We sell washers, dispensers and plate readers to laboratories from a catalogue. Customers still feed them by hand, so we need an automated microplate stacker that stands beside one instrument, feeds it plates and takes them back.

1. Volume is about 400 a year. This is an upper-middle product: cost matters, but dropped plates cost us more.
2. Plates are ANSI/SLAS, 127.76 x 85.48 x 14.35 mm, up to 0.15 kg filled, and nest at a 13.6 mm pitch.
3. It holds two stacks of at least 25 plates, each up to 5 kg.
4. Instruments offer the plate's underside 90 to 160 mm above the bench, in landscape ahead of the stacker or in portrait to either side of its centreline. Their carriers come out only for an exchange. Their walls rise 4 mm above the plate's underside and free its long edges at notches 16 mm wide, 8 mm outward, 5 mm inward and 3 mm below it: one in the middle of one edge, two centred 27 mm off the middle of the other.
5. A plate goes from stack to instrument within 10 s.
6. The body is at most 210 mm wide, and 680 mm deep at full reach. Mass with empty stacks and power supply is at most 13 kg.
7. Full stacks lift off by hand under a cupboard 700 mm above the bench, lose no plate, and stand free at an 8 degree tilt. They can't rise while it runs.
8. A power cut drops nothing.
9. A 35 ml spill must not reach drives or electronics.
10. Covers take a 50 N push at their top edge.
11. It runs on 24 V from a 100 to 240 V supply, draws at most 40 W, and works at 18 to 40 °C. It talks to the instrument over a nine-pin serial port. A barcode scanner is an option, on the right.
12. We have machining, sheet-metal and welding shops, 3D printers and an assembly room. Regular suppliers do castings, plastics, springs, gears, plating, extrusions and circuit boards.

# The design

**What the brief amounts to**

A full stack weighs 5 kg, or 49 N. The plate must change height by 70 mm and turn by 90 degrees either way. Ten seconds covers separating, carrying, turning and setting down.

**Where the stacks stand**

1. *Two magazines in line, emptied from below.* Side by side they are too wide: even end-on, each is 106 mm over its end bars, and two make 212 mm against 210. Picking from the top with a gripper is too slow. The last of 25 plates lies 326 mm down, so at 100 mm/s the trip down and up takes 6.5 s before the plate travels or is set down.

2. *Thirty plates each.* The lowest plate rests at 187.5 mm, so the top of 30 is at 187.5 + 29 x 13.6 + 14.35 = 596 mm, level with the walls. With its handle upright and lifted 28 mm to clear the dock, a magazine reaches 654 mm. Thirty-five plates would need 722 mm.

**Parting one plate from a stack**

3. *A screw lift under each stack.* Two blades rise through the shuttle and bear under the plate's long rims. The stroke is 56 mm, which raises the stack 5.5 mm off its ledges. A belt on a 20-tooth pulley would need 49 N x 6.4 mm = 0.31 N m, more than the 0.26 N m motor has, and would drop the stack in a power cut. A Tr8 x 4 screw at 0.88 A of the motor's 1.3 A gives about 0.176 x 2π x 0.5 / 0.004 = 138 N. The screw stands on the stack's axis, so the rail carries little moment.

4. *Pawls that the stack's weight shuts.* Each ledge is 1.1 mm wide and lies inward of its pivot, so load turns it further in. A magazine therefore keeps its plates when lifted off. A shoulder meets the plate's flange, so the ledge reaches equally far under a short or off-centre plate.

5. *One motor for four pawls.* Two camshafts share a belt. A quarter turn one way opens the front magazine, the other way the rear. Both stay shut within 28 degrees of home, more than one belt tooth (360/16 = 22.5 degrees).

6. *A lock on the magazines.* A jammed plate could push up with 138 N, while a full magazine weighs about 61 N. One knob moves lock bars on both sides: 8 mm one way frees the front magazine, 8 mm the other way the rear.

**Getting the plate to the instrument**

7. *A shuttle with two nests at the magazines' pitch of 118 mm.* Both stacks are served at its home position. It runs out 298 mm on one rail. At full reach, two plates and the carrier (about 0.6 kg together) put about 0.8 N m on the rail block, or 25 N over its 32.4 mm length, against a 3.72 kN rating.

8. *A lifting arm with a turning wrist.* A shuttle that ran straight into the instrument would serve one height and one direction. The arm's 100 mm stroke puts the fingers' lips 81 to 181 mm above the bench. The gripper's centre is 78.5 mm from the wrist, so a plate's corner swings on √(121.2² + 63.9²) = 137 mm. That sets the wrist 170 mm ahead of the housing: the corner passes the front cover by about 3 mm beside the arm's slot.

9. *Arm and wrist drives.* The arm moves about 2 kg, or 20 N. Its motor is held to 0.56 A, about 88 N, to limit what a trapped hand feels. The wrist's inertia is about 0.008 kg m². Reaching 120 degrees/s in 0.1 s takes 0.17 N m, against 0.12 x 60/16 = 0.45 N m before losses. The power switch is a red stop button of 25 mm on the rear cover, as a small switch is hard to hit with a hand caught. One push cuts every drive. When it is released the controller must wait for a start command, which isn't in the model yet. It lies 0.32 m behind the arm's slot and 0.6 m from the far side of the swing: within an arm's length, and clear of the swing.

10. *Fingers that carry the plate on lips.* Friction alone could drop it. One finger tapers to 11 mm and the other ends in two 11 mm prongs, to enter the carriers' notches. A pinion of 5 mm pitch radius turns the motor's 0.06 N m into 6 N at each jaw, before friction. Two springs shut the jaws in a power cut, each with about 1 N when open and 0.7 N on the plate.

**Keeping liquid and leads apart**

11. *A 6 mm deck as splash floor.* Spread over about 161 x 325 mm, 35 ml is 0.7 mm deep. A 2 mm curb guards each blade's slot and each lead notch in the front corners, and a bonded cap closes the hole over each lift screw. The belt's clamp passes 1 mm above the deck, too low for a curb at the shuttle's motor, so a lip seal closes that hole round the shaft.

12. *Leads.* The arm's four 2.6 mm leads hang behind the front cover in a loop of 21 mm radius, eight times their diameter. The gripper's two leads coil loosely above the wrist and pass down its hollow spindle.

**How the pieces are made at 400 a year**

- Deck, base, bridges, column, arm and gripper: milled 6061. They locate rails, shafts and bearings, and milling needs no tool that 400 sets must repay.
- Housing, motor brackets, rear and side plates: laser-cut 5052, bent where needed. Bends stay square, and the housing's hems have reliefs.
- Magazine walls: an extruded 6061 channel, sawn and milled, which gives a straight 403.5 mm guide with closed corners.
- Fingers, lock bars, flags and bench brackets: 304 sheet, for stiffness at 1 to 2 mm.
- Pawls: nickel-plated brass. Racks: brass, on a stainless pinion. Cams: acetal.
- Front, rear and arm covers: moulded ABS, because their curves and bosses don't suit a brake. Their outer walls have at least 1 degree of draft, and there are no undercuts.
- Bought: steppers, size 12 rails, GT2 belts, 6801 bearings, bushes, shaft seal, sensors and adapter. The controller board is made to our layout.

**Order of assembly and service**

1. Press the shaft seal into the deck and hang the lifts' uprights under it; add the shuttle's rail, motor, belt and carrier.
2. Thread cams and bridges on the camshafts, and set them on the deck with the posts and the column.
3. Bring up the base with the lift motors; fit nuts, caps and blades.
4. Fit the rear plate, cam drive and side plates, then the arm with its gripper.
5. Fit the board, the housing, the bench brackets and the front and arm covers.
6. Fit the magazines, set to a plate gauge, then the lock and the rear cover.

For service, with the arm cover off and its leads' ties cut, the gripper comes off at two screws and two plugs, without disturbing the arm's loop. The board is behind a side panel, whose lower screws are reached from below: the stacker must first be unscrewed from the bench, and the bracket on that side taken off.

**Check against the brief**

The model that follows still lacks the changes called for above and below, and each of them holds up its release.

- Volume: suited to these processes. Cost: not costed.
- Plates: met. The nests are 128.6 x 86.2 mm and the magazines' throats 128.4 x 86.2 mm, against at most 128.26 x 85.98 mm for a standard plate.
- Stacks: met, 30 plates at 4.5 kg. Thrust at speed is to be tested.
- Plate heights and directions: met, lips at 81 to 181 mm, three positions.
- Notches: met in size. With its lips 1 mm under the plate, the narrow finger is 14.3 mm wide at the walls' top, against 16. The fingers need 6.3 mm outward, 3 mm inward and 2 mm below, against 8, 5 and 3. Only 0.8 mm is left on each side, so the wrist's aim is to be tested.
- Time: 2.8 s to part a plate, 1.2 s out, 1.1 s to grip, 1.2 s for the shuttle to clear, 0.9 s down and 0.3 s to release make 7.5 s. Acceleration comes on top; to be tested.
- Width: met, 202.2 mm over knob and far bench bracket. Depth: met, 606 mm with the shuttle out.
- Mass: about 11.6 kg with adapter, to be weighed.
- Magazines: removal height met at 654 mm. Tilt met: atan(41.8/232) = 10 degrees. Keeping the plates is to be tested. They can't rise with the knob in its middle place, but no switch checks that it is there, so that need is missed. The lock needs one that cuts the drives in any other place; where it stands, how its lead runs and the loop that it opens on the controller board are to be worked out.
- Power cut: to be tested. The lead screws are near the limit of self-locking and rely on friction and motor detent.
- Spill: below the deck it is to be tested. Liquid 0.7 mm deep stays under the 2 mm curbs, but the four lead grommets stand only 1 mm above the deck, and a slight slope would flood them: they must be sealed round their leads. The three optical sensors on the deck stand in the liquid, so they are sealed types.
- Push: the rear plate sees about 40 MPa and the column about 105 MPa, against yields of about 160 and 240. The covers themselves are to be tested. Pushed sideways, the empty stacker would tip if it only stood on its feet: 50 N x 0.38 m = 19 N m, against 111 N x 0.07 m = 8 N m. So a bracket on each side of its base is fixed to the bench with a 5 mm screw. The other 11 N m pull on one bracket with 81 N, 136 mm from the far feet. At its screw, 26 mm out, it sees about 130 MPa, and 304 sheet yields at 205. Pushed forward, the stacker turns on its front feet, only 44 mm ahead of the brackets' screws. That load is still to be worked out from the centre of mass, and the brackets moved back if they would yield.
- 24 V supply and serial port: met, by a 100 to 240 V adapter and a nine-pin D-sub. 40 W and 40 °C: to be tested.
- Scanner: met by a mount on the right.

Weak spots that stay open:

- The column stands on two 8.5 mm legs. They see about 165 MPa if the arm stalls, under the yield of 240, but how many stalls their screw holes stand is to be worked out.
- The jaws have only 20 mm of guide for a grip 46 mm below it, so friction in dirty bushes would cost grip. What the springs alone then hold is to be tested, and the guide lengthened if a plate can slip.

Weak spots that must go, because they can trap a hand:

- The arm's slot is open, and no switch senses a magazine. The slot needs a blind that follows the arm, and each magazine a switch that cuts the drives when it is off; room for the blind, and the switches' places and leads, are to be worked out.

design.py (build123d, millimetres) builds the pieces and their assembly, and ends with product, the parts list, where each made piece names the folder of its shop programs. Its other words: bodies: what moves as one, the first standing still; joins: how the copies of a body hold; joints: a tree, each at 0 in the pose drawn; stops: copies that meet at the end of a range; couples: gears, screws, belts and cables; followers: pushed along until they touch; springs: their two ends; cables: drawn only; order: each copy with the way it comes from, and how far; show: about six seconds of the product at work; beside: lies by the product; yearly: how many are made in a year; spec: the ratings, loads, sizes and flows of such a product; drives: what moves each axis; tools: tool points with their payload. Part 1 of 5:

FILE: design.py
import math
from functools import cache
from typing import NamedTuple

from build123d import *

# x runs across with the lock at +x, y from the housing's front to the rear. Heights count from the bench.
# The pieces of a lift, a magazine and the gripper are drawn about that unit's own upright axis.
X, Y, Z = Vector(1, 0, 0), Vector(0, 1, 0), Vector(0, 0, 1)
PLATE_W, PLATE_PITCH = 85.48, 13.6  # the ANSI/SLAS microplate, which is 127.76 long and 14.35 high; stacked, each nests on the one below
STATIONS = (88, 206)  # y of the front and the rear magazine

# Lower housing and frame
HALF_W, BODY_L, STEP_Y, STEP_Z, SKIRT_Z, RIM_Z, SKIN = 82, 302, 328, 77, 8.5, 130, 1.5
INNER_W, HEM_X, FRONT_HEM = HALF_W - SKIN, 69, 45
BASE_W, BASE_Z, BASE_TOP = 78.5, 10, 16
WELL, PLUG_BAY = 45, (9, 35)  # each lift's motor hangs in an opening that drains to the bench, with a bay for its plug
DECK_Z, DECK_TOP, TONGUE_X, TONGUE_Y = 119, 125, (-40, -12), -24
RAIL_SEAT, LEG_SEAT, SEAT_PLAY = DECK_TOP - 1, DECK_TOP - 1.5, 0.05  # a groove locates the shuttle's rail, and pockets the bridges
CURB_W, CURB_H, CAP_D, CAP_T = 2, 2, 30, 1  # curbs at the blades' slots and the leads' notches and a flush cap over each lead screw keep spills on the deck
SEAL_D, SEAL_T = 9, 2  # the belt's clamp passes too low for a curb at the shuttle's motor, so its shaft turns in a flush lip seal
NOTCH_X, NOTCH_Y = 74, (4.5, 18)  # the arm's leads rise here, behind the inner walls of the front cover's legs
PANEL_STEP = 82.5  # the rear panel steps out above the hood of the neighbour's plug
FOOT_D, FEET = 15, [(s * x, y, BASE_Z) for s in (-1, 1) for x, y in ((60, 16), (68, 275))]
BENCH_X, BENCH_Y, BENCH_W, BENCH_T, BENCH_GAP = (46, 66, 100), 60, 30, 2, 0.5  # the brackets end just above the bench, so their screws load the rubber feet
UPRIGHT_W, UPRIGHT_Y, UPRIGHT_T, UPRIGHTS = 42, 43, 8, (1, *STATIONS)
WAY_OFF = 27
WAYS = [(-62, 287, 18), (57, 280, 12), *[(35, y - WAY_OFF, 12) for y in STATIONS]]  # the leads pass these holes in the deck with their plugs on: x, y, diameter

# Size 12 miniature profile rail
RAIL_W, RAIL_H, RAIL_PITCH, BLOCK_W, BLOCK_H, BLOCK_ACROSS = 12, 8, 25, 27, 13, 20
BLOCK, LONG_BLOCK = (34.7, 21.7, 15), (45.4, 32.4, 20)  # length, steel length, hole pitch
BLOCK_SLOT = BLOCK_W + 0.1  # the carrier and the arm's carriage straddle their blocks, and are pushed against one ledge as they are screwed on

# Steppers: flange, hole pitch, thread, thread depth, corner
NEMA17, NEMA14, NEMA11 = (42.3, 31, 3, 4.5, 4.5), (35.2, 26, 3, 3.5, 4), (28, 23, 2.5, 2.5, 2.5)
PILOT_D, SHAFT_D, FLAT, FLAT_L = 22, 5, 0.5, 15  # every set screw of a wheel bears on a flat of this depth
LEAD_D, NUT_D, NUT_BARREL, NUT_FLANGE, NUT_CIRCLE = 8, 22, 10.2, 3.5, 16
# GT2 pulleys: teeth, flange, hub, hub length, bore. The belts are drawn as their backs, without teeth
T16, T20, T60, BELT_W, BELT_T = (16, 13, 13, 6, 5), (20, 16, 16, 7, 5), (60, 42, 20, 7, 12), 6, 0.63
BUSH_D, BUSH_L, BUSH_FLANGE, BUMPER_H, PROX_D, PROX_L = 7, 10, 1, 3, 4, 22
TIGHT = 0.02  # holes for pressed pins and bearings are this much under size
CLINCH_D, P_CLIP_D, SMALL_CLIP_D, P_CLIP_T, P_CLIP_EYE = 5.4, 6, 5, 1.2, 8  # the clips close on four leads (6.3 across) and on two (5.2); the eye lies this far from the bore
P_CLIP_H = P_CLIP_D / 2 + P_CLIP_T
ROD_D, ROD_END, ROD_TAP, CLIP_D, CLIP_GROOVE = SHAFT_D - 0.02, 0.3, 8.5, 4, 0.8  # ground rods

# Lifts
LIFT_STROKE, LIFT_LEAD, LIFT_FACE, LIFT_RAIL, LIFT_RAIL_Z, LIFT_BLOCK_Z = 56, 4, 47, 100, 68, 39
HAT_T, HAT_W, HAT_LEG, HAT_FOOT, HAT_SCREW = 2, 21, 25, 41, 35.5
YOKE_W, YOKE_Y, YOKE_Z, YOKE_TOP, SLIDE_W, SLIDE_Z, BUMPER_X = 46, (-15, 24), 52, 60, 28, 24, 17.5
BLADE_T, BLADE_STEM, BLADE_HEAD, BLADE_Z, BLADE_NECK, BLADE_TOP, BLADE_LEDGE = 4, 15, 44, 51, 129, 137, 2
SLIDE_Y = UPRIGHT_Y - BLOCK_H

# Shuttle
SHUTTLE_STROKE, SHUTTLE_X, SHUTTLE_RAIL, SHUTTLE_RAIL_Y, SHUTTLE_BLOCK_Y = 298, -25, 344, 154, 303
BELT_X, BELT_Z, IDLER_Y, PULLEY_Y, IDLER_Z, IDLER_X, IDLER_ENDS = 16, 130, -23.5, 304.5, 112, (-6, 27), (-33, 34)
JACK_X, JACK_LUG, JACK_Z = -2, (-23, -17), 122
CARRIER_W, CARRIER_Y, CARRIER_Z, CARRIER_TOP, NEST_Z = 69.5, (28, 266), 138, 147, 143
SADDLE_W, SADDLE_Z, SADDLE_LEDGE = 16.5, RAIL_SEAT + BLOCK_H, 2
NEST, NEST_R, NEST_OPEN, NEST_LEAD = (128.6, 86.2), 1.6, (112, 100), 1.5
CLAMP_Y, CLAMP_W, CLAMP_X, CLAMP_Z, CLAMP_T, CLAMP_TEETH = 289.5, 6, -8.3, 126, 1, 5
STRAND_X = BELT_X - T20[0] / math.pi + 0.25  # toothed side of the run that pulls the carrier

# Dock
BRIDGE_W, BRIDGE_T, BRIDGE_TOP, BRIDGE_OFF, ARCH_W, ARCH_Z, ARCH_R = 79.5, 10, 172, 50, 71, 162, 12
BRIDGES = [y + s * BRIDGE_OFF for y in STATIONS for s in (-1, 1)]
LEG_X, POST_Y, POST_W, POST_TOP = (BRIDGE_W + ARCH_W) / 2, 63, 6, 152
LOCATOR_X, LOCATOR_D, LOCATOR_L, FLARE_W, FLARE_H = 50, 5, 26, 3.2, 5.5  # the pins centre a magazine before its pawls come down to the cams
CHEEK_T, CHEEK_Z, CHEEK_TOP, GUSSET_Y, CHEEK_Y = 2.5, RIM_Z + 0.3, 175, (18, 71.5), (73, 260.7)
DOCK_X, DOCK_Z = 92, 152
DOCK_TOP = [(260, 186), (199, 186), (199, 175.5), (136, 175.5), (136, 188), (107, 188), (107, 177), (80, 177)]
LOCK_Y, LOCK_Z, LOCK_STROKE, LOCK_X, LOCK_T, KNOB_L, KNOB_Z, KNOB_X, DETENT_Z, DETENT_L = 173, 162, 8, 84, 2, 58, (154, 173), 102.2, 169.3, 5.7
KEY_L, KEY_H, WEB_Z, WEB_TOP, FAR_WEB_Z, FAR_LOCK_X = 36, 8, 168, 174, 152, HALF_W + 0.2
FRONT_LIP, LOCK_LIP, REAR_LIP, LOCK_LIP_X, LOCK_LIP_Z, LIP_PLAY = (38, 53), (134, 160), (241, 256), 72.5, 178, 0.4
WEB_END, TAIL_X, LINK_X, LINK_Y = 252, 76, (64, 80), (282, 292)
GUIDES, SHOULDER_D, SHOULDER_L = [(-HALF_W, y, 156.5) for y in (80, 238)], 4, 2.5  # the far lock bar slides on two shoulder screws
MOUNT_X, MOUNT_Y, MOUNT_TOP, SCANNER_Y = 94, (213, 288), 150, (267, 282)

# Pawls and cams
CAM_X, CAM_Z, CAM_BASE, CAM_NOSE, CAM_THROW, CAM_W, CAM_TURN, CAM_PIN = 74.3, 166, 4, 2.3, 4.4, 5, 90, 1.5  # both magazines stay shut within 28 degrees of home, which is more than a belt tooth
CAMSHAFT_Y, CLIP_T, CLIPS = (34, 280), 0.7, (BRIDGES[0] + BRIDGE_T / 2 + 0.1, BRIDGES[3] - BRIDGE_T / 2 - 0.8)
CAM_MOTOR_Y, CAM_MOTOR_Z, CAM_FLAT_L = 290, 290.2, 6
CAM_SENSE_X, CAM_SENSE_Y, CAM_SENSE_D, CAM_SENSE_L, SENSE_LEG, SENSE_FOOT, SENSE_Z = 65, 277, 5, 25, 55, 34.5, (165, 177.5)
PAWL_X, PAWL_Z, PAWL_W, PAWL_PIN, PAWL_SWING, SPRING_X, SPRING_Y, SPRING_Z, SPRING_L = 69, 175.5, 16, 4, 15.5, 66.1, 5, 185.5, 7.7
# A pawl shuts until its shoulder meets the flange of the plate that it catches, so its ledge reaches equally far under a short, a long and an off-centre plate.
# The ledge is narrower than the flange of ANSI/SLAS 3 (1.27), so it leaves the plate below free. The stop screw sets the shoulders of an empty magazine to a gauge.
PAWL_SHOULDER, PAWL_LEDGE, PAWL_SEAT, PAWL_TOP, PAWL_BACK, PAWL_SCREW_Z = 63.2, 1.1, 187.5, 191.4, 69.1, 184
PAWL_TIP, PAWL_TAIL_W, PAWL_WAIST, TAIL_SLOT = PAWL_SHOULDER - PAWL_LEDGE, 5, 171.5, 7  # the tail lies in a slot that takes the cam, but no fingertip
PAWL = [(PAWL_TIP, PAWL_SEAT, 0.1), (PAWL_SHOULDER, PAWL_SEAT), (PAWL_SHOULDER, 189.7, 1), (64.4, PAWL_TOP, 0.3), (67.5, PAWL_TOP, 0.5), (PAWL_BACK, 187.8, 1), (PAWL_BACK, 180.5, 2.1),
        (72.3, 177.5, 2), (72.3, 173.6, 2), (69.9, 171.6, 3), (69.9, 162, 0.5), (68.1, 162, 0.5), (67.3, 170, 4), (65.7, 174, 3), (65.7, 182.5, 2.5), (PAWL_TIP, PAWL_SEAT - 0.8, 0.5)]

# Magazine: its bore of 129 x 86.5 takes the ANSI/SLAS plate
WALL_X, WALL_T, WALL_W, FLANGE_T, FLANGE_X, WALL_Z, WALL_TOP, WALL_ROUND = 68, 3.5, 46.75, 3.5, 53, 192.5, 596, 8
SIGHT_W, SIGHT_L, SIGHT_Z, SIGHT_PITCH, SIGHT_RIM, SIGHT_RELIEF = 8.5, 51.5, 386, 103, 1.5, 6
FOOT_W, FOOT_IN, FOOT_L, FOOT_Z, FOOT_TOP, FOOT_SKIN, BAR_T, BAR_TOP, EAR_X = 75, 65, 47, 181, 206, 72.5, 6, 186, 62
THROAT_X, THROAT_Y, THROAT_PAD, LUG_X, PAWL_EARS, PAWL_EAR_Z, BAR_STEP = 64.2, NEST[1] / 2, (30.5, 38.5), 57, (10.2, 20), 171.5, 195
THROAT_LEAD = FOOT_IN - THROAT_X
SOLE_Z, RUNNER_X, RUNNER_Y, RUNNER_LEAD, CLIP_RELIEF = 160, 71.3, BRIDGE_OFF - BRIDGE_T / 2 - 0.2, (3, 6), (69.3, 42)
TIE_Z, TIE_H, TIE_T, TIE_BOW, TIE_JOG = 546.5, 17, 3, 6.5, (41, 50.5)  # the bail of the magazine in front swings past the bow with 2 to spare
BAIL_Z, BAIL_R, BAIL_W, BAIL_T, BAIL_X, BAIL_REST = 563, 61, 16, 3, 70, 30.7
BAIL_SWING = 180 + 2 * BAIL_REST
PIVOT_D, PIVOT_L, PIVOT_HEAD, PIVOT_TOP, PIVOT_SINK = 7, 4, 11, 8, 3.1

# Column and arm
COLUMN_Y, COLUMN_T, COLUMN_TOP = 25, 8, 377
ARM_STROKE, ARM_LEAD, ARM_RAIL, ARM_RAIL_Z, ARM_BLOCK_Z, SCREW_X, SCREW_Y = 100, 4, 160, 245, 301, -33, 3
CARRIAGE_X, CARRIAGE_Y, CARRIAGE_Z, CARRIAGE_TOP, SHELF_W, SHELF_Y, SHELF_Z, SHELF_TOP = (-45, 28), (-14, COLUMN_Y - BLOCK_H), 284, 322, 21.5, -18, 325, 333
WRIST_Y, ARM_Z, ARM_TOP, ARM_W, ARM_REAR, DRUM_R, DRUM_TOP = -170, 266, 320, 22.5, -32.5, 27, 326
BEVEL_W, BEVEL_H, BEVEL_END, BEVEL_OUT, ARM_WALL = 6, 11, -77, -70, 2
ROOT_W, ROOT_TOP, BEAM_W, BEAM_R, BEAM_FLOOR, BEAM_TOP, PAD_TOP, PAD_Y = 14, 286, 19.5, 24, 267.5, 294, 298.5, (-117, -36)
WRIST_MOTOR_Y, WRIST_BELT_Z, WRIST_SWING, STOP_R, STOP_D, STOP_OVER = -75, 306, 180, 20, 4, 4
WRIST_BAY, PROX_FREE, PROX_PROUD = (8.5, -45), 13, 1  # room for the motor's plug; the home switch stands proud in a recess of three times its diameter
GUARD_Z, GUARD_T, GUARD_W, GUARD_R, GUARD_END, GUARD_BORE, GUARD_POSTS = 311.5, 1.2, 16.3, 23, -52, 20, [(0, -138), (12.5, -42)]  # the bore clears the lugs of the spindle's circlip
LANE_X, TIES_Y, INLINE_Y, INLINE_L, TIE_LEG = 11, (-87, -128), -99, 10, 2.1  # the gripper's leads on the guard
BEARING, BEARINGS_Z, SPINDLE_BORE, SPINDLE_TOP, FLANGE_D, FLANGE_Z = (12, 21, 5), (267.5, 289), 8.5, 313, 32, 261  # the bore passes the gripper's plugs
FINE_CORD, GRIP_BORE, GRIP_PITCH = 2.4, 2.2, 2.8  # the spindle's grommet squeezes each of the gripper's leads in a hole of its own
BEARING_SEAT, PROX_SCREW_Z, PROX_SINK = BEARING[1] + 0.02, 282, (4.2, 10)  # the outer rings slide in, and are bonded with retaining compound
COLLAR_R, COLLAR_Z, COLLAR_TOP, NECK_W, NECK_Z, NECK_END, NECK_WAY, COLLAR_ROUND = 25, 237.5, 265, 20.5, 243, 54, 249.5, 2

# Gripper
GRIP_OFF, GRIP_L, GRIP_W, GRIP_Z, GRIP_TOP, GRIP_END, GRIP_ROOF, LEDGE_Z, LID_T = 78.5, 45, 37.8, 207, 263, 40, 259, 249, 1.2
GRIP_CORNER, GRIP_ROUND = 2.5, 1.5
GUIDE_Y, GUIDE_Z, JAW_STROKE, JAW_Z, JAW_TOP, JAW_EAR, JAW_BAR, JAW_W, JAW_IN = 29.5, 228, 5.5, 219, 236, 25.5, 20.5, 35, 23.5
NOSE_X, NOSE_W, NOSE_Z, NOSE_TOP = 48, 18, 209.5, 241
FINGER_T, FINGER_W, FINGER_Z, FINGER_LIP, TIP_W, PRONG = 1, 20, 180, 3, 5.5, (21.5, 32.5)
MODULE, TEETH, BACKLASH, PINION_Z, PINION_W, RACK_X, RACK_Z, RACK_Y = 0.5, 20, 0.08, 212, 11.5, (-6, 37), 213, 12.5
JAW_MOTOR_Z, JAW_PLATE_T, PILLAR_W, PILLAR_Y, PILLAR_Z = 226, 3, 5, (15, 22), 225
GUIDE_BORE, RIB_END, RIB_W, RIB_H, ANCHOR, ANCHOR_D, ANCHOR_L, ANCHOR_IN, JAW_SPRING_Z = SHAFT_D + 0.02, 32, 3, 2, (24, 19), 2.5, 12, 6, 214.5
PITCH_R, RACK_GAPS, PINION_SCREW_Z = MODULE * TEETH / 2, range(-3, 9), 9.3

# End covers
COVER_W, COVER_WALL, COVER_Z, DRAFT, BOSS_D = 85.5, 2.5, RIM_Z + 0.3, 1, 5.8
FRONT_REAR, FRONT_TOP, BULGE_Y, SHOULDER, WING_ROOT, WING_Y = 29, 382, -31.5, (57.5, -23), (61, -11), -5
MOUTH_W, MOUTH_Z, SLOT_W, SLOT_TOP = 71, 172, 16.5, 302
LEG_WALL_X, LEG_WALL_Y = (72, 73.5), 20.5  # each leg has an inner wall, which shuts its leads off from the shuttle
PILOT_HOLE, STUD_D, STUD_L, FRONT_POST_L, REAR_POST_L, ARM_POST_L = 2.3, 2.9, 6, 22, 40, 12  # the covers stand on standoffs in short cored bosses
REAR_Y, REAR_T, REAR_BACK, REAR_TOP, BUMP_Y, BUMP_Z = 261, 3, 314, 349, 336, 190
SWITCH_X, SWITCH_D, SWITCH_L, LAMP_X, LAMP_D, LAMP_L, PANEL_Y = -30, 16, 28, -8, 6, 14, 290

# Controller board: it stands along the -x side with its parts outward, and u runs forward from its rear edge
BOARD_X, BOARD_Y, BOARD_Z, BOARD_L, BOARD_H, BOARD_T, BOARD_TAB, TAB_Z, TAB_TOP = -57, 300, 18, 260, 94, 1.6, 26, 67, 99
BOARD_POSTS = [(y + UPRIGHT_Y + UPRIGHT_T / 2, z) for y in UPRIGHTS for z in (38, 95)]
PORTS = {"inlet": 7, "usb": 22, "neighbour": 46.5, "scanner": 83.5}  # v of each port
D_SUBS = [(-0.5, PORTS["neighbour"]), (-0.5 - BOARD_TAB, PORTS["scanner"])]  # their flanges lie against the rear panel
D_SUB_LOCK, D_SUB_PITCH, D_SUB_AXIS, JACK_THREAD = 4.94, 25, 6.25, 2.84  # DE-9, with 4-40 UNC jack posts
MOTOR_PLUGS = dict(zip(("shuttle", "cams", "rear lift", "front lift", "arm", "wrist", "jaws"), (28, 68, 96, 126, 184, 211, 238)))  # u of each socket
SENSOR_PLUGS = dict(zip(("shuttle", "cams", "rear lift", "rear plate", "front lift", "front plate", "arm", "wrist", "jaws"), (80, 93, 106, 119, 180, 193, 212, 225, 238)))
MOTOR_ROW, SENSOR_ROW, PANEL_PLUG = 88, 8, (60, 8)


def block(x0, x1, y0, y1, z0, z1, mode=Mode.ADD):
    with Locations(((x0 + x1) / 2, (y0 + y1) / 2, (z0 + z1) / 2)):
        Box(abs(x1 - x0), abs(y1 - y0), abs(z1 - z0), mode=mode)


def rod(d, at, way, length, mode=Mode.ADD, end_d=None):
    """A cylinder or cone from one point, or from each of a list of points."""
    with Locations(*[Plane(origin=p, z_dir=way) for p in (at if isinstance(at, list) else [at])]):
        if end_d is None:
            Cylinder(d / 2, length, align=(Align.CENTER, Align.CENTER, Align.MIN), mode=mode)
        else:
            Cone(d / 2, end_d / 2, length, align=(Align.CENTER, Align.CENTER, Align.MIN), mode=mode)


def hole(d, at, way, depth, lead_in=0):
    rod(d, at, way, depth, Mode.SUBTRACT)
    if lead_in:
        rod(d + 2 * lead_in, at, way, lead_in, Mode.SUBTRACT, d)


def outline(points):
    """A closed sketch through corners (u, v) or (u, v, radius)."""
    if sum(a[0] * b[1] - a[1] * b[0] for a, b in zip(points, points[1:] + points[:1])) < 0:
        points = points[::-1]
    with BuildSketch() as shape:
        Polygon(*[p[:2] for p in points], align=None)
        for u, v, radius in (p for p in points if len(p) > 2 and p[2]):
            fillet(min(shape.vertices(), key=lambda corner: math.hypot(corner.X - u, corner.Y - v)), radius)
    return shape.sketch


def paired(points):
    """The corners of one half, followed by their mirror images."""
    return [*points, *[(-p[0], *p[1:]) for p in reversed(points)]]


def rounded(u0, u1, v0, v1, radius):
    return outline([(u0, v0, radius), (u1, v0, radius), (u1, v1, radius), (u0, v1, radius)])


def slot(u, v, length, width, angle=0):
    with BuildSketch() as shape:
        with Locations((u, v)):
            SlotOverall(length, width, rotation=angle)
    return shape.sketch


def bent(path, t, radius):
    """The section of a sheet whose middle runs along path, with square bends of that inside radius."""
    ways = [(Vector(b) - Vector(a)).normalized() for a, b in zip(path, path[1:])]
    sides = []
    for side in (1, -1):
        corners = []
        for p, before, after in zip(path, [None, *ways], [*ways, None]):
            shift = sum((Z.cross(w) for w in (before, after) if w), Vector()) * side * t / 2
            turn = before.cross(after).Z * side if before and after else 0
            corners.append((p[0] + shift.X, p[1] + shift.Y, 0 if not turn else radius if turn > 0 else radius + t))
        sides.append(corners)
    return outline(sides[0] + sides[1][::-1])


def prism(sketch, axis, start, end, mode=Mode.ADD):
    """Extrudes a sketch drawn in (y, z), (x, z) or (x, y) along the third axis."""
    plane, way = {"x": (Plane.YZ.offset(start), X), "y": (Plane.XZ.offset(-start), Y), "z": (Plane.XY.offset(start), Z)}[axis]
    extrude(plane * sketch, amount=end - start, dir=way, mode=mode)


def seat(at, z_dir, x_dir=None):
    return Location(Plane(origin=at, z_dir=z_dir, x_dir=x_dir))


class Screws(NamedTuple):
    """A pattern of screws: they enter the clamped piece at the points, and reach their thread after grip."""
    head: str
    d: float
    length: float
    way: Vector
    grip: float
    points: list
    sink: float = 0

    def moved(self, *places):
        turned = (Location((0, 0, 0), places[0].orientation) * Pos(self.way)).position
        return self._replace(way=turned, points=[(place * Pos(p)).position for place in places for p in self.points])

    def clear(self):
        d = CLEARANCE[self.d]
        hole(d, self.points, self.way, self.grip, (2.24 * self.d + 0.1 - d) / 2 * (self.head == SUNK))
        if self.sink:
            hole(COUNTERBORE[self.d], self.points, self.way, self.sink)

    def tap(self, depth=None):
        hole(self.d, [Vector(p) + self.way * self.grip for p in self.points], self.way, depth or self.length + self.sink - self.grip + 2.5)

    def places(self, *mounts):
        return [m * seat(Vector(p) + self.way * self.sink, -self.way) for m in mounts or [Pos()] for p in self.points]


CAP, BUTTON, FLANGED, SUNK, PAN, THUMB = "ISO4762", "ISO7380", "ISO 7380-2", "ISO10642", "ISO7045", "DIN 653"
CLEARANCE, COUNTERBORE = {2.5: 2.9, 3: 3.4, 4: 4.5, 5: 5.5}, {3: 6.2, 4: 8, 5: 9.5}
BOTH = (-1, 1)


def square(pitch, pitch_v=None):
    return [(i * pitch / 2, j * (pitch_v or pitch) / 2) for i in BOTH for j in BOTH]


def ring(d, count):
    return [(d / 2 * math.cos(k * math.tau / count), d / 2 * math.sin(k * math.tau / count)) for k in range(count)]


def rail_holes(length):
    count = (length - 10) // RAIL_PITCH + 1
    return [(k - (count - 1) / 2) * RAIL_PITCH for k in range(count)]


def rail_screws(length, screw):
    return Screws(CAP, 3, screw, -Z, RAIL_H, [(u, 0, RAIL_H) for u in rail_holes(length)], 4.5)


# Where the units stand
HALF_TURN = Rot(0, 0, 180)
AT_STATIONS = [Pos(0, y, 0) for y in STATIONS]
AT_SIDES = [m * side for m in AT_STATIONS for side in (Pos(), HALF_TURN)]
AT_UPRIGHTS = [Pos(0, y, 0) for y in UPRIGHTS]
AT_BENCH = [Pos(0, BENCH_Y, 0) * side for side in (Pos(), HALF_TURN)]
AT_BRIDGES = [Pos(0, y, 0) for y in BRIDGES]
AT_WRIST, AT_GRIP = Pos(0, WRIST_Y, 0), Pos(-GRIP_OFF, WRIST_Y, 0)
AT_JAWS = [AT_GRIP, AT_GRIP * HALF_TURN]
AT_CAMSHAFTS = [Pos(CAM_X, 0, CAM_Z), Pos(-CAM_X, 0, CAM_Z) * Rot(0, 180, 0)]
CAM_SETTINGS = [Pos(0, y, 0) * Rot(0, turn, 0) for y, turn in zip(STATIONS, (-CAM_TURN, CAM_TURN))]
AT_CAMS = [shaft * setting for shaft in AT_CAMSHAFTS for setting in CAM_SETTINGS]
AT_END_BARS = [m * Pos(0, y, 0) for m in AT_STATIONS for y in (0, -2 * BRIDGE_OFF)]
AT_BAILS = [m * Pos(0, 0, BAIL_Z) * Rot(-BAIL_REST, 0, 0) for m in AT_STATIONS]
AT_BOARD = seat((BOARD_X, BOARD_Y, BOARD_Z), -X, -Y)
AT_PORTS = [AT_BOARD * Pos(u, v, BOARD_T) for u, v in D_SUBS]
LIFT_RAIL_AT, ARM_RAIL_AT = seat((0, UPRIGHT_Y, LIFT_RAIL_Z), -Y, Z), seat((0, COLUMN_Y, ARM_RAIL_Z), -Y, Z)
SHUTTLE_RAIL_AT = seat((SHUTTLE_X, SHUTTLE_RAIL_Y, RAIL_SEAT), Z, Y)
CAM_MOTOR_AT = seat((0, CAM_MOTOR_Y, CAM_MOTOR_Z), -Y, X)
ARM_MOTOR_AT = seat((SCREW_X, SCREW_Y, SHELF_TOP), -Z, -Y)
SHUTTLE_MOTOR_AT = Pos(BELT_X, PULLEY_Y, DECK_Z) * Rot(0, 0, -90)
WRIST_MOTOR_AT = Pos(0, WRIST_MOTOR_Y, PAD_TOP) * HALF_TURN
JAW_MOTOR_AT = seat((0, 0, JAW_MOTOR_Z), -Z, -Y)
PULLEYS_AT = {"shuttle": seat((BELT_X, PULLEY_Y, BELT_Z + T20[3] + 4.5), -Z, X), "wrist": seat((0, WRIST_MOTOR_Y, WRIST_BELT_Z + T16[3] + 4.5), -Z, X),
              "spindle": seat((0, WRIST_Y, WRIST_BELT_Z - T60[3] - 4.5), Z, X), "cam motor": seat((0, CAMSHAFT_Y[1], CAM_MOTOR_Z), -Y, X),
              "right": seat((CAM_X, CAMSHAFT_Y[1], CAM_Z), -Y, -X), "left": seat((-CAM_X, CAMSHAFT_Y[1], CAM_Z), -Y, X)}  # at home the camshafts' two screws point at each other
# Each home switch faces its flag across the height of a rail block
LIFT_HOME, ARM_HOME = seat((27, UPRIGHT_Y, 36), -Y, -X), seat((27, COLUMN_Y, 312), -Y, -X)
SHUTTLE_HOME, JAW_HOME = seat((57, 258, DECK_TOP), Z, X), seat((-33, 0, LEDGE_Z), -Z, Y)
FACING = Pos(0, 0, BLOCK_H) * Rot(0, 180, 0)
LIFT_FLAG, ARM_FLAG, SHUTTLE_FLAG, JAW_FLAG = LIFT_HOME * FACING, ARM_HOME * FACING, SHUTTLE_HOME * FACING, Pos(5, 0, 0) * JAW_HOME * FACING
PLATE_SENSOR_AT = Pos(35, 0, DECK_TOP)
STOP_PINS = {"front": (SHUTTLE_X - 10, SHUTTLE_BLOCK_Y - SHUTTLE_STROKE - LONG_BLOCK[0] / 2 - 2, DECK_Z), "rear": (-50, CARRIER_Y[1] + 2, DECK_Z),
             "arm": (20, COLUMN_Y + COLUMN_T, CARRIAGE_Z - ARM_STROKE - 2)}

# The arm's leads hang in a rolling loop between two upright clips. Two more hold the leads that rise from the deck against the column
LOOP_TOP, LOOP_END, LOOP_Z = Vector(49, COLUMN_Y - P_CLIP_H, 268), Vector(32, CARRIAGE_Y[0] - P_CLIP_H, 302.5), 245
RISER, LEFT_RISER = Vector(62, COLUMN_Y - P_CLIP_H, 210), Vector(-62, COLUMN_Y - SMALL_CLIP_D / 2 - P_CLIP_T, 210)
P_CLIPS_AT = [seat(at + Y * (d / 2 + P_CLIP_T) + way * (d / 2 + P_CLIP_EYE), -Y, way)
              for at, d, way in ((LOOP_TOP, P_CLIP_D, -X), (LOOP_END, P_CLIP_D, -X), (RISER, P_CLIP_D, X), (LEFT_RISER, SMALL_CLIP_D, -X))]

# Screw patterns. Those in the magazine walls are tightened to 0.6 N m; pivot, idler, tension, pawl and set screws take a medium thread lock.
P_CLIP_SCREW = Screws(BUTTON, 4, 10, -Z, 2 * P_CLIP_T, [(0, 0, 2 * P_CLIP_T)])
MID_UPRIGHT = UPRIGHT_Y + UPRIGHT_T / 2
UPRIGHT_FEET = Screws(SUNK, 4, 14, Z, BASE_TOP - BASE_Z, [(s * 34, MID_UPRIGHT, BASE_Z) for s in BOTH])
UPRIGHT_HEADS = Screws(SUNK, 4, 14, -Z, DECK_TOP - DECK_Z, [(s * 37, MID_UPRIGHT, DECK_TOP) for s in BOTH])
HAT_FEET = Screws(BUTTON, 3, 8, -Z, HAT_T, [(u, v, BASE_TOP + HAT_T) for u, v in square(2 * HAT_SCREW, 26)])
LIFT_MOTOR = Screws(BUTTON, 3, 6, -Z, HAT_T, [(u, v, LIFT_FACE + HAT_T) for u, v in square(NEMA17[1])])
LIFT_RAIL_SCREWS = rail_screws(LIFT_RAIL, 10).moved(LIFT_RAIL_AT)
LIFT_BLOCK = Screws(CAP, 3, 6, Y, SLIDE_Y - YOKE_Y[1], [(u, YOKE_Y[1], LIFT_BLOCK_Z + v) for u, v in square(BLOCK_ACROSS, BLOCK[2])], 3)
MID_YOKE = (YOKE_Z + YOKE_TOP) / 2
YOKE_SCREWS = Screws(CAP, 4, 14, -Y, SLIDE_Y - YOKE_Y[1], [(s * 20, SLIDE_Y, MID_YOKE) for s in BOTH])
LIFT_NUT = Screws(CAP, 3, 10, -Z, NUT_FLANGE, [(u, v, YOKE_TOP + NUT_FLANGE) for u, v in ring(NUT_CIRCLE, 4)])
BLADE_SCREWS = Screws(BUTTON, 3, 10, -X, BLADE_T, [(YOKE_W + BLADE_T, s * 9, MID_YOKE) for s in BOTH])
SWITCH_SCREWS = Screws(BUTTON, 3, 8, -Z, 2.5, [(s * 9.5, 0, 2.5) for s in BOTH])
FLAG_SCREWS = Screws(BUTTON, 2.5, 6, -Z, 1, [(-9.2, s * 3.5, 1) for s in BOTH])
PLATE_SENSOR = Screws(CAP, 3, 8, -Z, 3, [(0, 11, 3)]).moved(PLATE_SENSOR_AT)
SHUTTLE_RAIL_SCREWS = rail_screws(SHUTTLE_RAIL, 8).moved(SHUTTLE_RAIL_AT)
SHUTTLE_MOTOR = Screws(CAP, 3, 6, -Z, DECK_TOP - DECK_Z, [(BELT_X + u, PULLEY_Y + v, DECK_TOP) for u, v in square(NEMA17[1])], 3.2)
CARRIER_SCREWS = Screws(CAP, 3, 8, -Z, CARRIER_TOP - SADDLE_Z, [(SHUTTLE_X + u, SHUTTLE_BLOCK_Y + v, CARRIER_TOP) for u, v in square(BLOCK_ACROSS, LONG_BLOCK[2])], 5)
CLAMP_SCREWS = Screws(CAP, 3, 16, -Z, CARRIER_TOP - CARRIER_Z, [(x, CLAMP_Y, CARRIER_TOP) for x in (CLAMP_X + 3, CLAMP_X + 9)])
BELT_SCREWS = Screws(BUTTON, 2.5, 6, -X, CLAMP_T, [(STRAND_X + CLAMP_T, CLAMP_Y + s * 2.8, 135.5) for s in BOTH])
IDLER_SCREWS = Screws(CAP, 4, 12, Z, DECK_Z - IDLER_Z, [(BELT_X, y, IDLER_Z) for y in (10, 25)])
IDLER_BOLT = Screws(BUTTON, 5, 20, -Z, 9.2, [(BELT_X, IDLER_Y, BELT_Z + 4.6)])
TENSION_SCREW = Screws(CAP, 3, 30, Y, JACK_LUG[0] + 30 - SKIN, [(JACK_X, SKIN - 30, JACK_Z)])  # its tip bears on the deck's edge
LEG_SCREWS = Screws(CAP, 4, 14, Z, DECK_TOP - DECK_Z, [(s * LEG_X, 0, DECK_Z) for s in BOTH])
AT_LEGS = [*AT_BRIDGES, Pos(0, POST_Y, 0), Pos(0, COLUMN_Y + COLUMN_T / 2, 0)]
LEG_FACE_Z, LEG_SIDE_Z = (140.5, 152), (146, 157.5)
SPAN_X, SPAN_Z = 25, (ARCH_Z + BRIDGE_TOP) / 2  # the rear plate's upper screws hold it to the span of its bridge, above its narrow legs
COLUMN_SCREWS = Screws(CAP, 3, 16, Y, COLUMN_T, [(s * LEG_X, COLUMN_Y, z) for s in BOTH for z in LEG_FACE_Z])
REAR_PLATE_SCREWS = Screws(CAP, 3, 10, -Y, REAR_T, [(s * x, REAR_Y + REAR_T, z) for s in BOTH for x, z in ((LEG_X, LEG_FACE_Z[0]), (SPAN_X, SPAN_Z))])
GUSSET_SCREWS = {s: Screws(BUTTON, 3, 8, X * -s, CHEEK_T, [(s * HALF_W, y, LEG_SIDE_Z[0]) for y in (BRIDGES[0], POST_Y)]) for s in BOTH}
CHEEK_SCREWS = {s: Screws(SUNK, 3, 8, X * -s, CHEEK_T, [(s * HALF_W, y, LEG_SIDE_Z[1]) for y in BRIDGES[1:]]) for s in BOTH}
DOCK_SCREWS = [Screws(BUTTON, 4, 16 - sink, -X, DOCK_X - HALF_W, [(DOCK_X, y, 161)], sink) for y, sink in ((125, 0), (235, 4))]
CLINCH_NUTS = [screws.points[0][1:] for screws in DOCK_SCREWS]
LINK_SCREWS = Screws(BUTTON, 3, 5, -Z, LOCK_T, [(x, sum(LINK_Y) / 2, LOCK_LIP_Z + 1.5 * LOCK_T) for x in (LINK_X[0] + 3.5, LINK_X[1] - 3.5)])
AT_LINK = [Pos(), Pos(-sum(LINK_X), 0, 0)]
KNOB_SCREWS = Screws(BUTTON, 3, 12, X, LOCK_T, [(LOCK_X, LOCK_Y + s * 12, LOCK_Z) for s in BOTH])
MOUNT_SCREWS = Screws(BUTTON, 3, 8, X, CHEEK_T, [(BRIDGE_W, y, 140) for y in (222, 242)])
CAM_HAT_FEET = Screws(BUTTON, 3, 5, -Y, HAT_T, [(u, REAR_Y + REAR_T + HAT_T, CAM_MOTOR_Z + v) for u, v in square(2 * HAT_SCREW, 26)])
CAM_MOTOR = Screws(BUTTON, 3, 6, Y, HAT_T, [(u, CAM_MOTOR_Y - HAT_T, CAM_MOTOR_Z + v) for u, v in square(NEMA17[1])])
SENSE_SCREWS = Screws(BUTTON, 3, 5, -Y, HAT_T, [(SENSE_FOOT + u, REAR_Y + REAR_T + HAT_T, 174) for u in (4, 11.5)])
ARM_RAIL_SCREWS = rail_screws(ARM_RAIL, 10).moved(ARM_RAIL_AT)
ARM_BLOCK = Screws(CAP, 3, 16, Y, CARRIAGE_Y[1] - CARRIAGE_Y[0], [(u, CARRIAGE_Y[0], ARM_BLOCK_Z + v) for u, v in square(BLOCK_ACROSS, LONG_BLOCK[2])], 13)
ARM_NUT = Screws(CAP, 3, 10, Z, NUT_FLANGE, [(SCREW_X + u, SCREW_Y + v, CARRIAGE_Z - NUT_FLANGE) for u, v in ring(NUT_CIRCLE, 4)])
SHELF_SCREWS = Screws(SUNK, 4, 16, -Y, COLUMN_T, [(SCREW_X + s * 9, COLUMN_Y + COLUMN_T, (SHELF_Z + SHELF_TOP) / 2) for s in BOTH])
ARM_MOTOR = Screws(CAP, 3, 8, Z, SHELF_TOP - SHELF_Z, [(SCREW_X + u, SCREW_Y + v, SHELF_Z) for u, v in square(NEMA17[1])], 3.5)
BEAM_SCREWS = Screws(CAP, 5, 25, Z, ROOT_TOP - ARM_Z, [(0, y, ARM_Z) for y in (-8, 5)], 5.5)
WRIST_MOTOR = Screws(BUTTON, 3, 5, -Z, HAT_T, [(u, WRIST_MOTOR_Y + v, PAD_TOP + HAT_T) for u, v in square(NEMA14[1])])
WRIST_PLATE = Screws(BUTTON, 3, 8, -Z, HAT_T, [(u, WRIST_MOTOR_Y + v, PAD_TOP + HAT_T) for u, v in square(32, 48)])
GUARD_SCREWS = Screws(BUTTON, 3, 6, -Z, GUARD_T, [(x, y, GUARD_Z + GUARD_T) for x, y in GUARD_POSTS])
SPINDLE_SCREWS = Screws(SUNK, 3, 10, -Z, COLLAR_TOP - FLANGE_Z, [(u, v, COLLAR_TOP) for u, v in ring(23, 3)])
NECK_SCREWS = Screws(SUNK, 4, 12, -Z, GRIP_TOP - GRIP_ROOF, [(32, s * 11, GRIP_TOP) for s in BOTH])
GUIDE_SCREWS = Screws(FLANGED, 3, 6, -X, 0, [(GRIP_L, s * GUIDE_Y, GUIDE_Z) for s in BOTH])  # their flanges lap over the bores of the rods
LID_SCREWS = Screws(BUTTON, 3, 6, Y, LID_T, [(s * 34.5, -GRIP_W - LID_T, 254) for s in BOTH])
FINGER_SCREWS = Screws(BUTTON, 3, 6, -X, FINGER_T, [(NOSE_X + FINGER_T, u, 221.3 + v) for u, v in square(23, 12.5)])
RACK_SCREWS = Screws(BUTTON, 3, 12, Z, JAW_Z - RACK_Z, [(x, 9, RACK_Z) for x in (24.5, 32.5)])
JAW_MOTOR = Screws(BUTTON, 2.5, 5, Z, JAW_PLATE_T, [(u, v, JAW_MOTOR_Z - JAW_PLATE_T) for u, v in square(NEMA11[1])])
JAW_PLATE = Screws(BUTTON, 3, 8, Z, PILLAR_Z - JAW_MOTOR_Z + JAW_PLATE_T, [(0, s * sum(PILLAR_Y) / 2, JAW_MOTOR_Z - JAW_PLATE_T) for s in BOTH])
WALL_SCREWS = Screws(FLANGED, 3, 10, -X, FOOT_W - WALL_X, [(FOOT_W, y, 198) for y in (-37, 0, 37)])
PAWL_SCREW = Screws(BUTTON, 3, 10, -X, FOOT_W - PAWL_BACK, [(FOOT_W, 0, PAWL_SCREW_Z)])  # it swings with the pawl, and its head stops on the foot block
PIVOT_SCREW = Screws(CAP, 3, 8, -X, PIVOT_TOP, [(WALL_X + PIVOT_TOP, 0, BAIL_Z)], PIVOT_SINK)
BAR_SCREWS = Screws(SUNK, 3, 12, -Y, BAR_T, [(s * 70.8, FOOT_L + BAR_T, z) for s in BOTH for z in (184.7, 192)])
TIE_SCREWS = Screws(THUMB, 3, 6, Y, TIE_T, [(s * 59.5, -WALL_W - TIE_T, TIE_Z) for s in BOTH])
HEM_SCREWS = {s: Screws(BUTTON, 3, 6, Z, SKIN, [(s * 73.3, y, SKIRT_Z) for y in (44, 144, 244)]) for s in BOTH}
FRONT_HEM_SCREWS = Screws(BUTTON, 3, 6, Z, SKIN, [(s * 30, 8.7, SKIRT_Z) for s in BOTH])
BENCH_SCREWS = Screws(BUTTON, 4, 8, Z, BENCH_T, [(56, s * 9, BASE_Z - BENCH_T) for s in BOTH])
PANEL_SCREWS = Screws(BUTTON, 3, 8, X, SKIN, [(-HALF_W, y, DECK_Z + 3) for y in (100, 300)])
BACK_SCREWS = Screws(BUTTON, 3, 8, -Y, SKIN, [(s * 40, y, z) for s in BOTH for y, z in ((BODY_L, BASE_Z + 3), (STEP_Y, DECK_Z + 3))])
BOARD_SCREWS = Screws(BUTTON, 3, 6, X, BOARD_T, [(BOARD_X - BOARD_T, y, z) for y, z in BOARD_POSTS])
FRONT_COVER = Screws(PAN, 3, 10, -Y, COLUMN_T, [(s * 73, COLUMN_Y + COLUMN_T, z) for s in BOTH for z in (250, 360)], 3)
REAR_COVER = Screws(PAN, 3, 8, Y, REAR_T, [(s * 77.7, REAR_Y, z) for s in BOTH for z in (248, 338.5)])
ARM_COVER = Screws(PAN, 3, 10, Z, PAD_TOP - ARM_Z, [(0, -112, ARM_Z), (-9, -41, ARM_Z)], PAD_TOP - ARM_Z - 5)
COVER_POSTS = {"Front cover": (FRONT_COVER, FRONT_POST_L), "Rear cover": (REAR_COVER, REAR_POST_L), "Arm cover": (ARM_COVER, ARM_POST_L)}


# Frame and lower housing

def make_base_plate():
    with BuildPart() as base:
        prism(rounded(-BASE_W, BASE_W, 3.5, BODY_L - SKIN, 4), "z", BASE_Z, BASE_TOP)
        for y, station in zip(STATIONS, AT_STATIONS):
            well = paired([(WELL / 2, y + WELL / 2, 6.5), (WELL / 2, y - WELL / 2, 6.5), (PLUG_BAY[0], y - WELL / 2, 1), (PLUG_BAY[0], y - PLUG_BAY[1], 6.5)])
            prism(outline(well), "z", BASE_Z, BASE_TOP, Mode.SUBTRACT)
            HAT_FEET.moved(station).tap(BASE_TOP - BASE_Z)
        UPRIGHT_FEET.moved(*AT_UPRIGHTS).clear()
        for screws in (*HEM_SCREWS.values(), FRONT_HEM_SCREWS, BENCH_SCREWS.moved(*AT_BENCH)):
            screws.tap(BASE_TOP - BASE_Z)
        BACK_SCREWS.tap()
        hole(4, FEET, Z, BASE_TOP - BASE_Z)
    return base.part


def make_bench_bracket():
    (inner, leg, outer), t = BENCH_X, BENCH_T
    high, low = BASE_Z - t / 2, BENCH_GAP + t / 2
    with BuildPart() as bracket:
        prism(bent([(inner, high), (leg, high), (leg, low), (outer, low)], t, t), "y", -BENCH_W / 2, BENCH_W / 2)
        BENCH_SCREWS.clear()
        hole(CLEARANCE[5], (outer - 8, 0, 0), Z, BASE_Z / 2)  # for a screw into the bench
    return bracket.part


def make_deck():
    t, shoulder, side, relief = DECK_TOP - DECK_Z, ARCH_W - SEAT_PLAY, BRIDGE_T / 2 + SEAT_PLAY, 3.3
    pocket = [(shoulder, side - relief, 0), (shoulder - 1.7, side - relief, 1.6), (shoulder - 1.7, side, 1.6), (HALF_W, side, 0)]  # half of one, with its corner relieved
    with BuildPart() as deck:
        prism(outline([(-INNER_W, SKIN, 3), (TONGUE_X[0], SKIN), (TONGUE_X[0], TONGUE_Y, 2), (TONGUE_X[1], TONGUE_Y, 2), (TONGUE_X[1], SKIN),
                       (INNER_W, SKIN, 3), (INNER_W, STEP_Y - SKIN, 3), (-INNER_W, STEP_Y - SKIN, 3)]), "z", DECK_Z, DECK_TOP)
        fillet([e for e in deck.edges().filter_by(Axis.Z) if e.center().X in TONGUE_X and abs(e.center().Y - SKIN) < 0.1], 3.5)
        for y, station in zip(STATIONS, AT_STATIONS):
            hole(NUT_D + 3, (0, y, DECK_Z), Z, t)
            hole(CAP_D + 0.4, (0, y, DECK_TOP), -Z, CAP_T)
            for s in BOTH:
                for wider, mode in ((2 * CURB_W, Mode.ADD), (0, Mode.SUBTRACT)):
                    prism(slot(s * (YOKE_W + BLADE_T / 2), y, 2 * BLADE_STEM + 8 + wider, BLADE_T + 3 + wider, 90), "z", DECK_Z, DECK_TOP + CURB_H, mode)
            PLATE_SENSOR.moved(station).tap(t)
        block(SHUTTLE_X - RAIL_W / 2 - SEAT_PLAY, SHUTTLE_X + RAIL_W / 2 + SEAT_PLAY, TONGUE_Y, STEP_Y, RAIL_SEAT, DECK_TOP, Mode.SUBTRACT)
        for y in BRIDGES:
            for s in BOTH:
                prism(outline([(s * x, y + k * v, r) for k in BOTH for x, v, r in pocket[::k]]), "z", LEG_SEAT, DECK_TOP, Mode.SUBTRACT)
        hole(PILOT_D + 0.1, (BELT_X, PULLEY_Y, DECK_Z), Z, 2.5)  # NEMA 17 pilot
        hole(SHAFT_D + 2, (BELT_X, PULLEY_Y, DECK_Z), Z, t)
        hole(SEAL_D, (BELT_X, PULLEY_Y, DECK_TOP), -Z, SEAL_T)
        for x, y, d in WAYS:
            hole(d, (x, y, DECK_Z), Z, t)
        for s in BOTH:
            near, rear = NOTCH_X - CURB_W, NOTCH_Y[1] + CURB_W  # the notch's curb runs out to the housing's walls
            prism(outline([(s * near, SKIN), (s * INNER_W, SKIN, 3), (s * INNER_W, rear), (s * near, rear)]), "z", DECK_TOP, DECK_TOP + CURB_H)
            prism(rounded(s * NOTCH_X, s * 90, *NOTCH_Y, 3.5), "z", DECK_Z, DECK_TOP + CURB_H, Mode.SUBTRACT)
        for screws in (SHUTTLE_MOTOR, UPRIGHT_HEADS.moved(*AT_UPRIGHTS), LEG_SCREWS.moved(*AT_LEGS)):
            screws.clear()
        for screws in (SHUTTLE_RAIL_SCREWS, IDLER_SCREWS, SWITCH_SCREWS.moved(SHUTTLE_HOME)):
            screws.tap(t)
        PANEL_SCREWS.tap()
        BACK_SCREWS.tap()
        for pin in ("front", "rear"):
            hole(4 - TIGHT, STOP_PINS[pin], Z, t)
    return deck.part


def make_deck_cap():  # bedded in silicone sealant once the lift's nut is screwed down
    with BuildPart() as cap:
        rod(CAP_D, (0, 0, 0), Z, CAP_T)
    return cap.part


def make_upright():
    with BuildPart() as upright:
        block(-UPRIGHT_W, UPRIGHT_W, UPRIGHT_Y, UPRIGHT_Y + UPRIGHT_T, BASE_TOP, DECK_Z)
        for s in BOTH:  # cable windows
            prism(rounded(s * 21.5 - 9.5, s * 21.5 + 9.5, 50, 100, 6.5), "y", UPRIGHT_Y, UPRIGHT_Y + UPRIGHT_T, Mode.SUBTRACT)
        UPRIGHT_FEET.tap()
        UPRIGHT_HEADS.tap()
        LIFT_RAIL_SCREWS.tap(UPRIGHT_T)
        SWITCH_SCREWS.moved(LIFT_HOME).tap(UPRIGHT_T)
        for _, z in BOARD_POSTS[:2]:
            hole(3, (-UPRIGHT_W, MID_UPRIGHT, z), X, 8.5)
    return upright.part


HEM_Y, KNEE_Z = (30, 258), SKIRT_Z + 2 * SKIN


def skirt(start, end):
    """A wall's lower edge, with a relief slot on each side of its hem."""
    return [(start - SKIN, SKIRT_Z), (start - SKIN, KNEE_Z), (end + SKIN, KNEE_Z), (end + SKIN, SKIRT_Z)]


def side_wall(s, front):
    """One flank of the lower housing, with the hem that is screwed under the base."""
    prism(outline([(front, SKIRT_Z), *skirt(*HEM_Y), (BODY_L, SKIRT_Z, 1), (BODY_L, STEP_Z, 1), (STEP_Y, STEP_Z, 1), (STEP_Y, RIM_Z, 1), (front, RIM_Z)]), "x", s * INNER_W, s * HALF_W)
    prism(bent([(s * (HALF_W - SKIN / 2), SKIRT_Z + 4 * SKIN), (s * (HALF_W - SKIN / 2), SKIRT_Z + SKIN / 2), (s * HEM_X, SKIRT_Z + SKIN / 2)], SKIN, SKIN), "y", *HEM_Y)
    HEM_SCREWS[s].clear()


def make_housing():
    with BuildPart() as housing:
        side_wall(1, 2 * SKIN)
        prism(bent([(HALF_W - SKIN / 2, 10), (HALF_W - SKIN / 2, SKIN / 2), (-INNER_W + 0.2, SKIN / 2)], SKIN, SKIN), "z", SKIRT_Z, RIM_Z)
        prism(outline(skirt(-FRONT_HEM, FRONT_HEM)), "y", 0, SKIN, Mode.SUBTRACT)
        prism(bent([(SKIN / 2, KNEE_Z + 3), (SKIN / 2, SKIRT_Z + SKIN / 2), (HALF_W - HEM_X, SKIRT_Z + SKIN / 2)], SKIN, SKIN), "x", -FRONT_HEM, FRONT_HEM)
        left, middle, right = TONGUE_X[0] - 4, IDLER_X[0] - 0.5, IDLER_X[1] + 0.5
        prism(outline([(left, RIM_Z), (left, DECK_Z - 0.3), (middle, DECK_Z - 0.3), (middle, IDLER_Z - 0.5), (right, IDLER_Z - 0.5), (right, RIM_Z)]), "y", 0, SKIN, Mode.SUBTRACT)
        FRONT_HEM_SCREWS.clear()
    return housing.part


def make_side_panel():
    with BuildPart() as panel:
        side_wall(-1, 0)
        PANEL_SCREWS.clear()
        with BuildSketch(Plane.YZ.offset(-HALF_W)):  # vents over the drivers
            with Locations((166, 84)), GridLocations(24, 8, 9, 3):
                SlotOverall(18, 3)
        extrude(amount=SKIN, mode=Mode.SUBTRACT)
        prism(rounded(147, 173, 24, 38, 2), "x", -HALF_W, -INNER_W, Mode.SUBTRACT)  # DIP switches
    return panel.part

def make_rear_panel():
    h, top = SKIN / 2, BOARD_X - BOARD_T
    with BuildPart() as panel:
        prism(bent([(BODY_L - h, SKIRT_Z), (BODY_L - h, PANEL_STEP + h), (STEP_Y - h, PANEL_STEP + h), (STEP_Y - h, RIM_Z)], SKIN, SKIN), "x", -INNER_W + 0.2, INNER_W - 0.2)
        BACK_SCREWS.clear()
        hole(8, (top - 6.5, BODY_L, BOARD_Z + PORTS["inlet"]), -Y, SKIN)  # 5.5 x 2.1 barrel plug
        z = BOARD_Z + PORTS["usb"]
        prism(rounded(top - 12, top + 0.7, z - 6.8, z + 6.8, 1), "y", BODY_L - SKIN, BODY_L, Mode.SUBTRACT)  # USB type B
        for port, y in (("neighbour", BODY_L), ("scanner", STEP_Y)):  # rear-mount cut-out of a DE-9, run out round its jack posts
            x, z = top - D_SUB_AXIS, BOARD_Z + PORTS[port]
            prism(rounded(x - 5.7, x + 5.7, z - 10.25, z + 10.25, 3), "y", y - SKIN, y, Mode.SUBTRACT)
            prism(slot(x, z, D_SUB_PITCH + 3.1, 3.1, 90), "y", y - SKIN, y, Mode.SUBTRACT)
    return panel.part


def make_board():
    with BuildPart() as board:
        prism(outline([(0, 0), (BOARD_L, 0), (BOARD_L, BOARD_H), (0, BOARD_H, 1), (0, TAB_TOP), (-BOARD_TAB, TAB_TOP), (-BOARD_TAB, TAB_Z), (0, TAB_Z, 1)]), "z", 0, BOARD_T)
        for y, z in BOARD_POSTS:
            hole(3.2, (BOARD_Y - y, z - BOARD_Z, 0), Z, BOARD_T)
        hole(3.2, [(u + D_SUB_LOCK, v + s * D_SUB_PITCH / 2, 0) for u, v in D_SUBS for s in BOTH], Z, BOARD_T)  # board locks of the D-subs
    return board.part


# Lifts

def hat(low, high):
    """The section of a motor bracket that stands on low and carries the motor on a top whose middle lies at high."""
    return bent(paired([(HAT_FOOT, low + HAT_T / 2), (HAT_LEG, low + HAT_T / 2), (HAT_LEG, high)]), HAT_T, HAT_T)


def make_lift_bracket():
    with BuildPart() as bracket:
        prism(hat(BASE_TOP, LIFT_FACE + HAT_T / 2), "y", -HAT_W, HAT_W)
        hole(PILOT_D + 0.3, (0, 0, LIFT_FACE), Z, HAT_T)  # NEMA 17 pilot
        HAT_FEET.clear()
        LIFT_MOTOR.clear()
    return bracket.part


def make_lift_yoke():
    out, low = YOKE_W + BLADE_T, BLADE_Z - BLADE_LEDGE  # each blade stands on a ledge, which sets it level
    with BuildPart() as yoke:
        prism(outline(paired([(YOKE_W, YOKE_TOP), (YOKE_W, BLADE_Z), (out, BLADE_Z), (out, low), (YOKE_W - BLADE_T, low), (YOKE_W - BLADE_T, YOKE_Z)])), "y", *YOKE_Y)
        hole(NUT_BARREL + 0.3, (0, 0, YOKE_TOP), -Z, YOKE_TOP - YOKE_Z, 0.3)
        LIFT_NUT.tap(YOKE_TOP - YOKE_Z)
        for screws in (YOKE_SCREWS, BLADE_SCREWS, BLADE_SCREWS.moved(HALF_TURN)):
            screws.tap()
    return yoke.part


def make_lift_slide():
    with BuildPart() as slide:
        prism(rounded(-SLIDE_W, SLIDE_W, SLIDE_Z, YOKE_TOP, 2), "y", YOKE_Y[1], SLIDE_Y)
        LIFT_BLOCK.clear()
        YOKE_SCREWS.clear()
        FLAG_SCREWS.moved(LIFT_FLAG).tap(SLIDE_Y - YOKE_Y[1])
    return slide.part


def make_lift_blade():
    with BuildPart() as blade:
        prism(outline(paired([(BLADE_STEM, BLADE_Z, 2), (BLADE_STEM, BLADE_NECK, 2), (BLADE_HEAD, BLADE_NECK, 2), (BLADE_HEAD, BLADE_TOP, 0.5)])), "x", YOKE_W, YOKE_W + BLADE_T)
        BLADE_SCREWS.clear()
    return blade.part


def make_flag():
    with BuildPart() as flag:
        prism(bent([(-12.5, 0.5), (0, 0.5), (0, 7.5)], 1, 1), "y", -7, 7)
        FLAG_SCREWS.clear()
    return flag.part
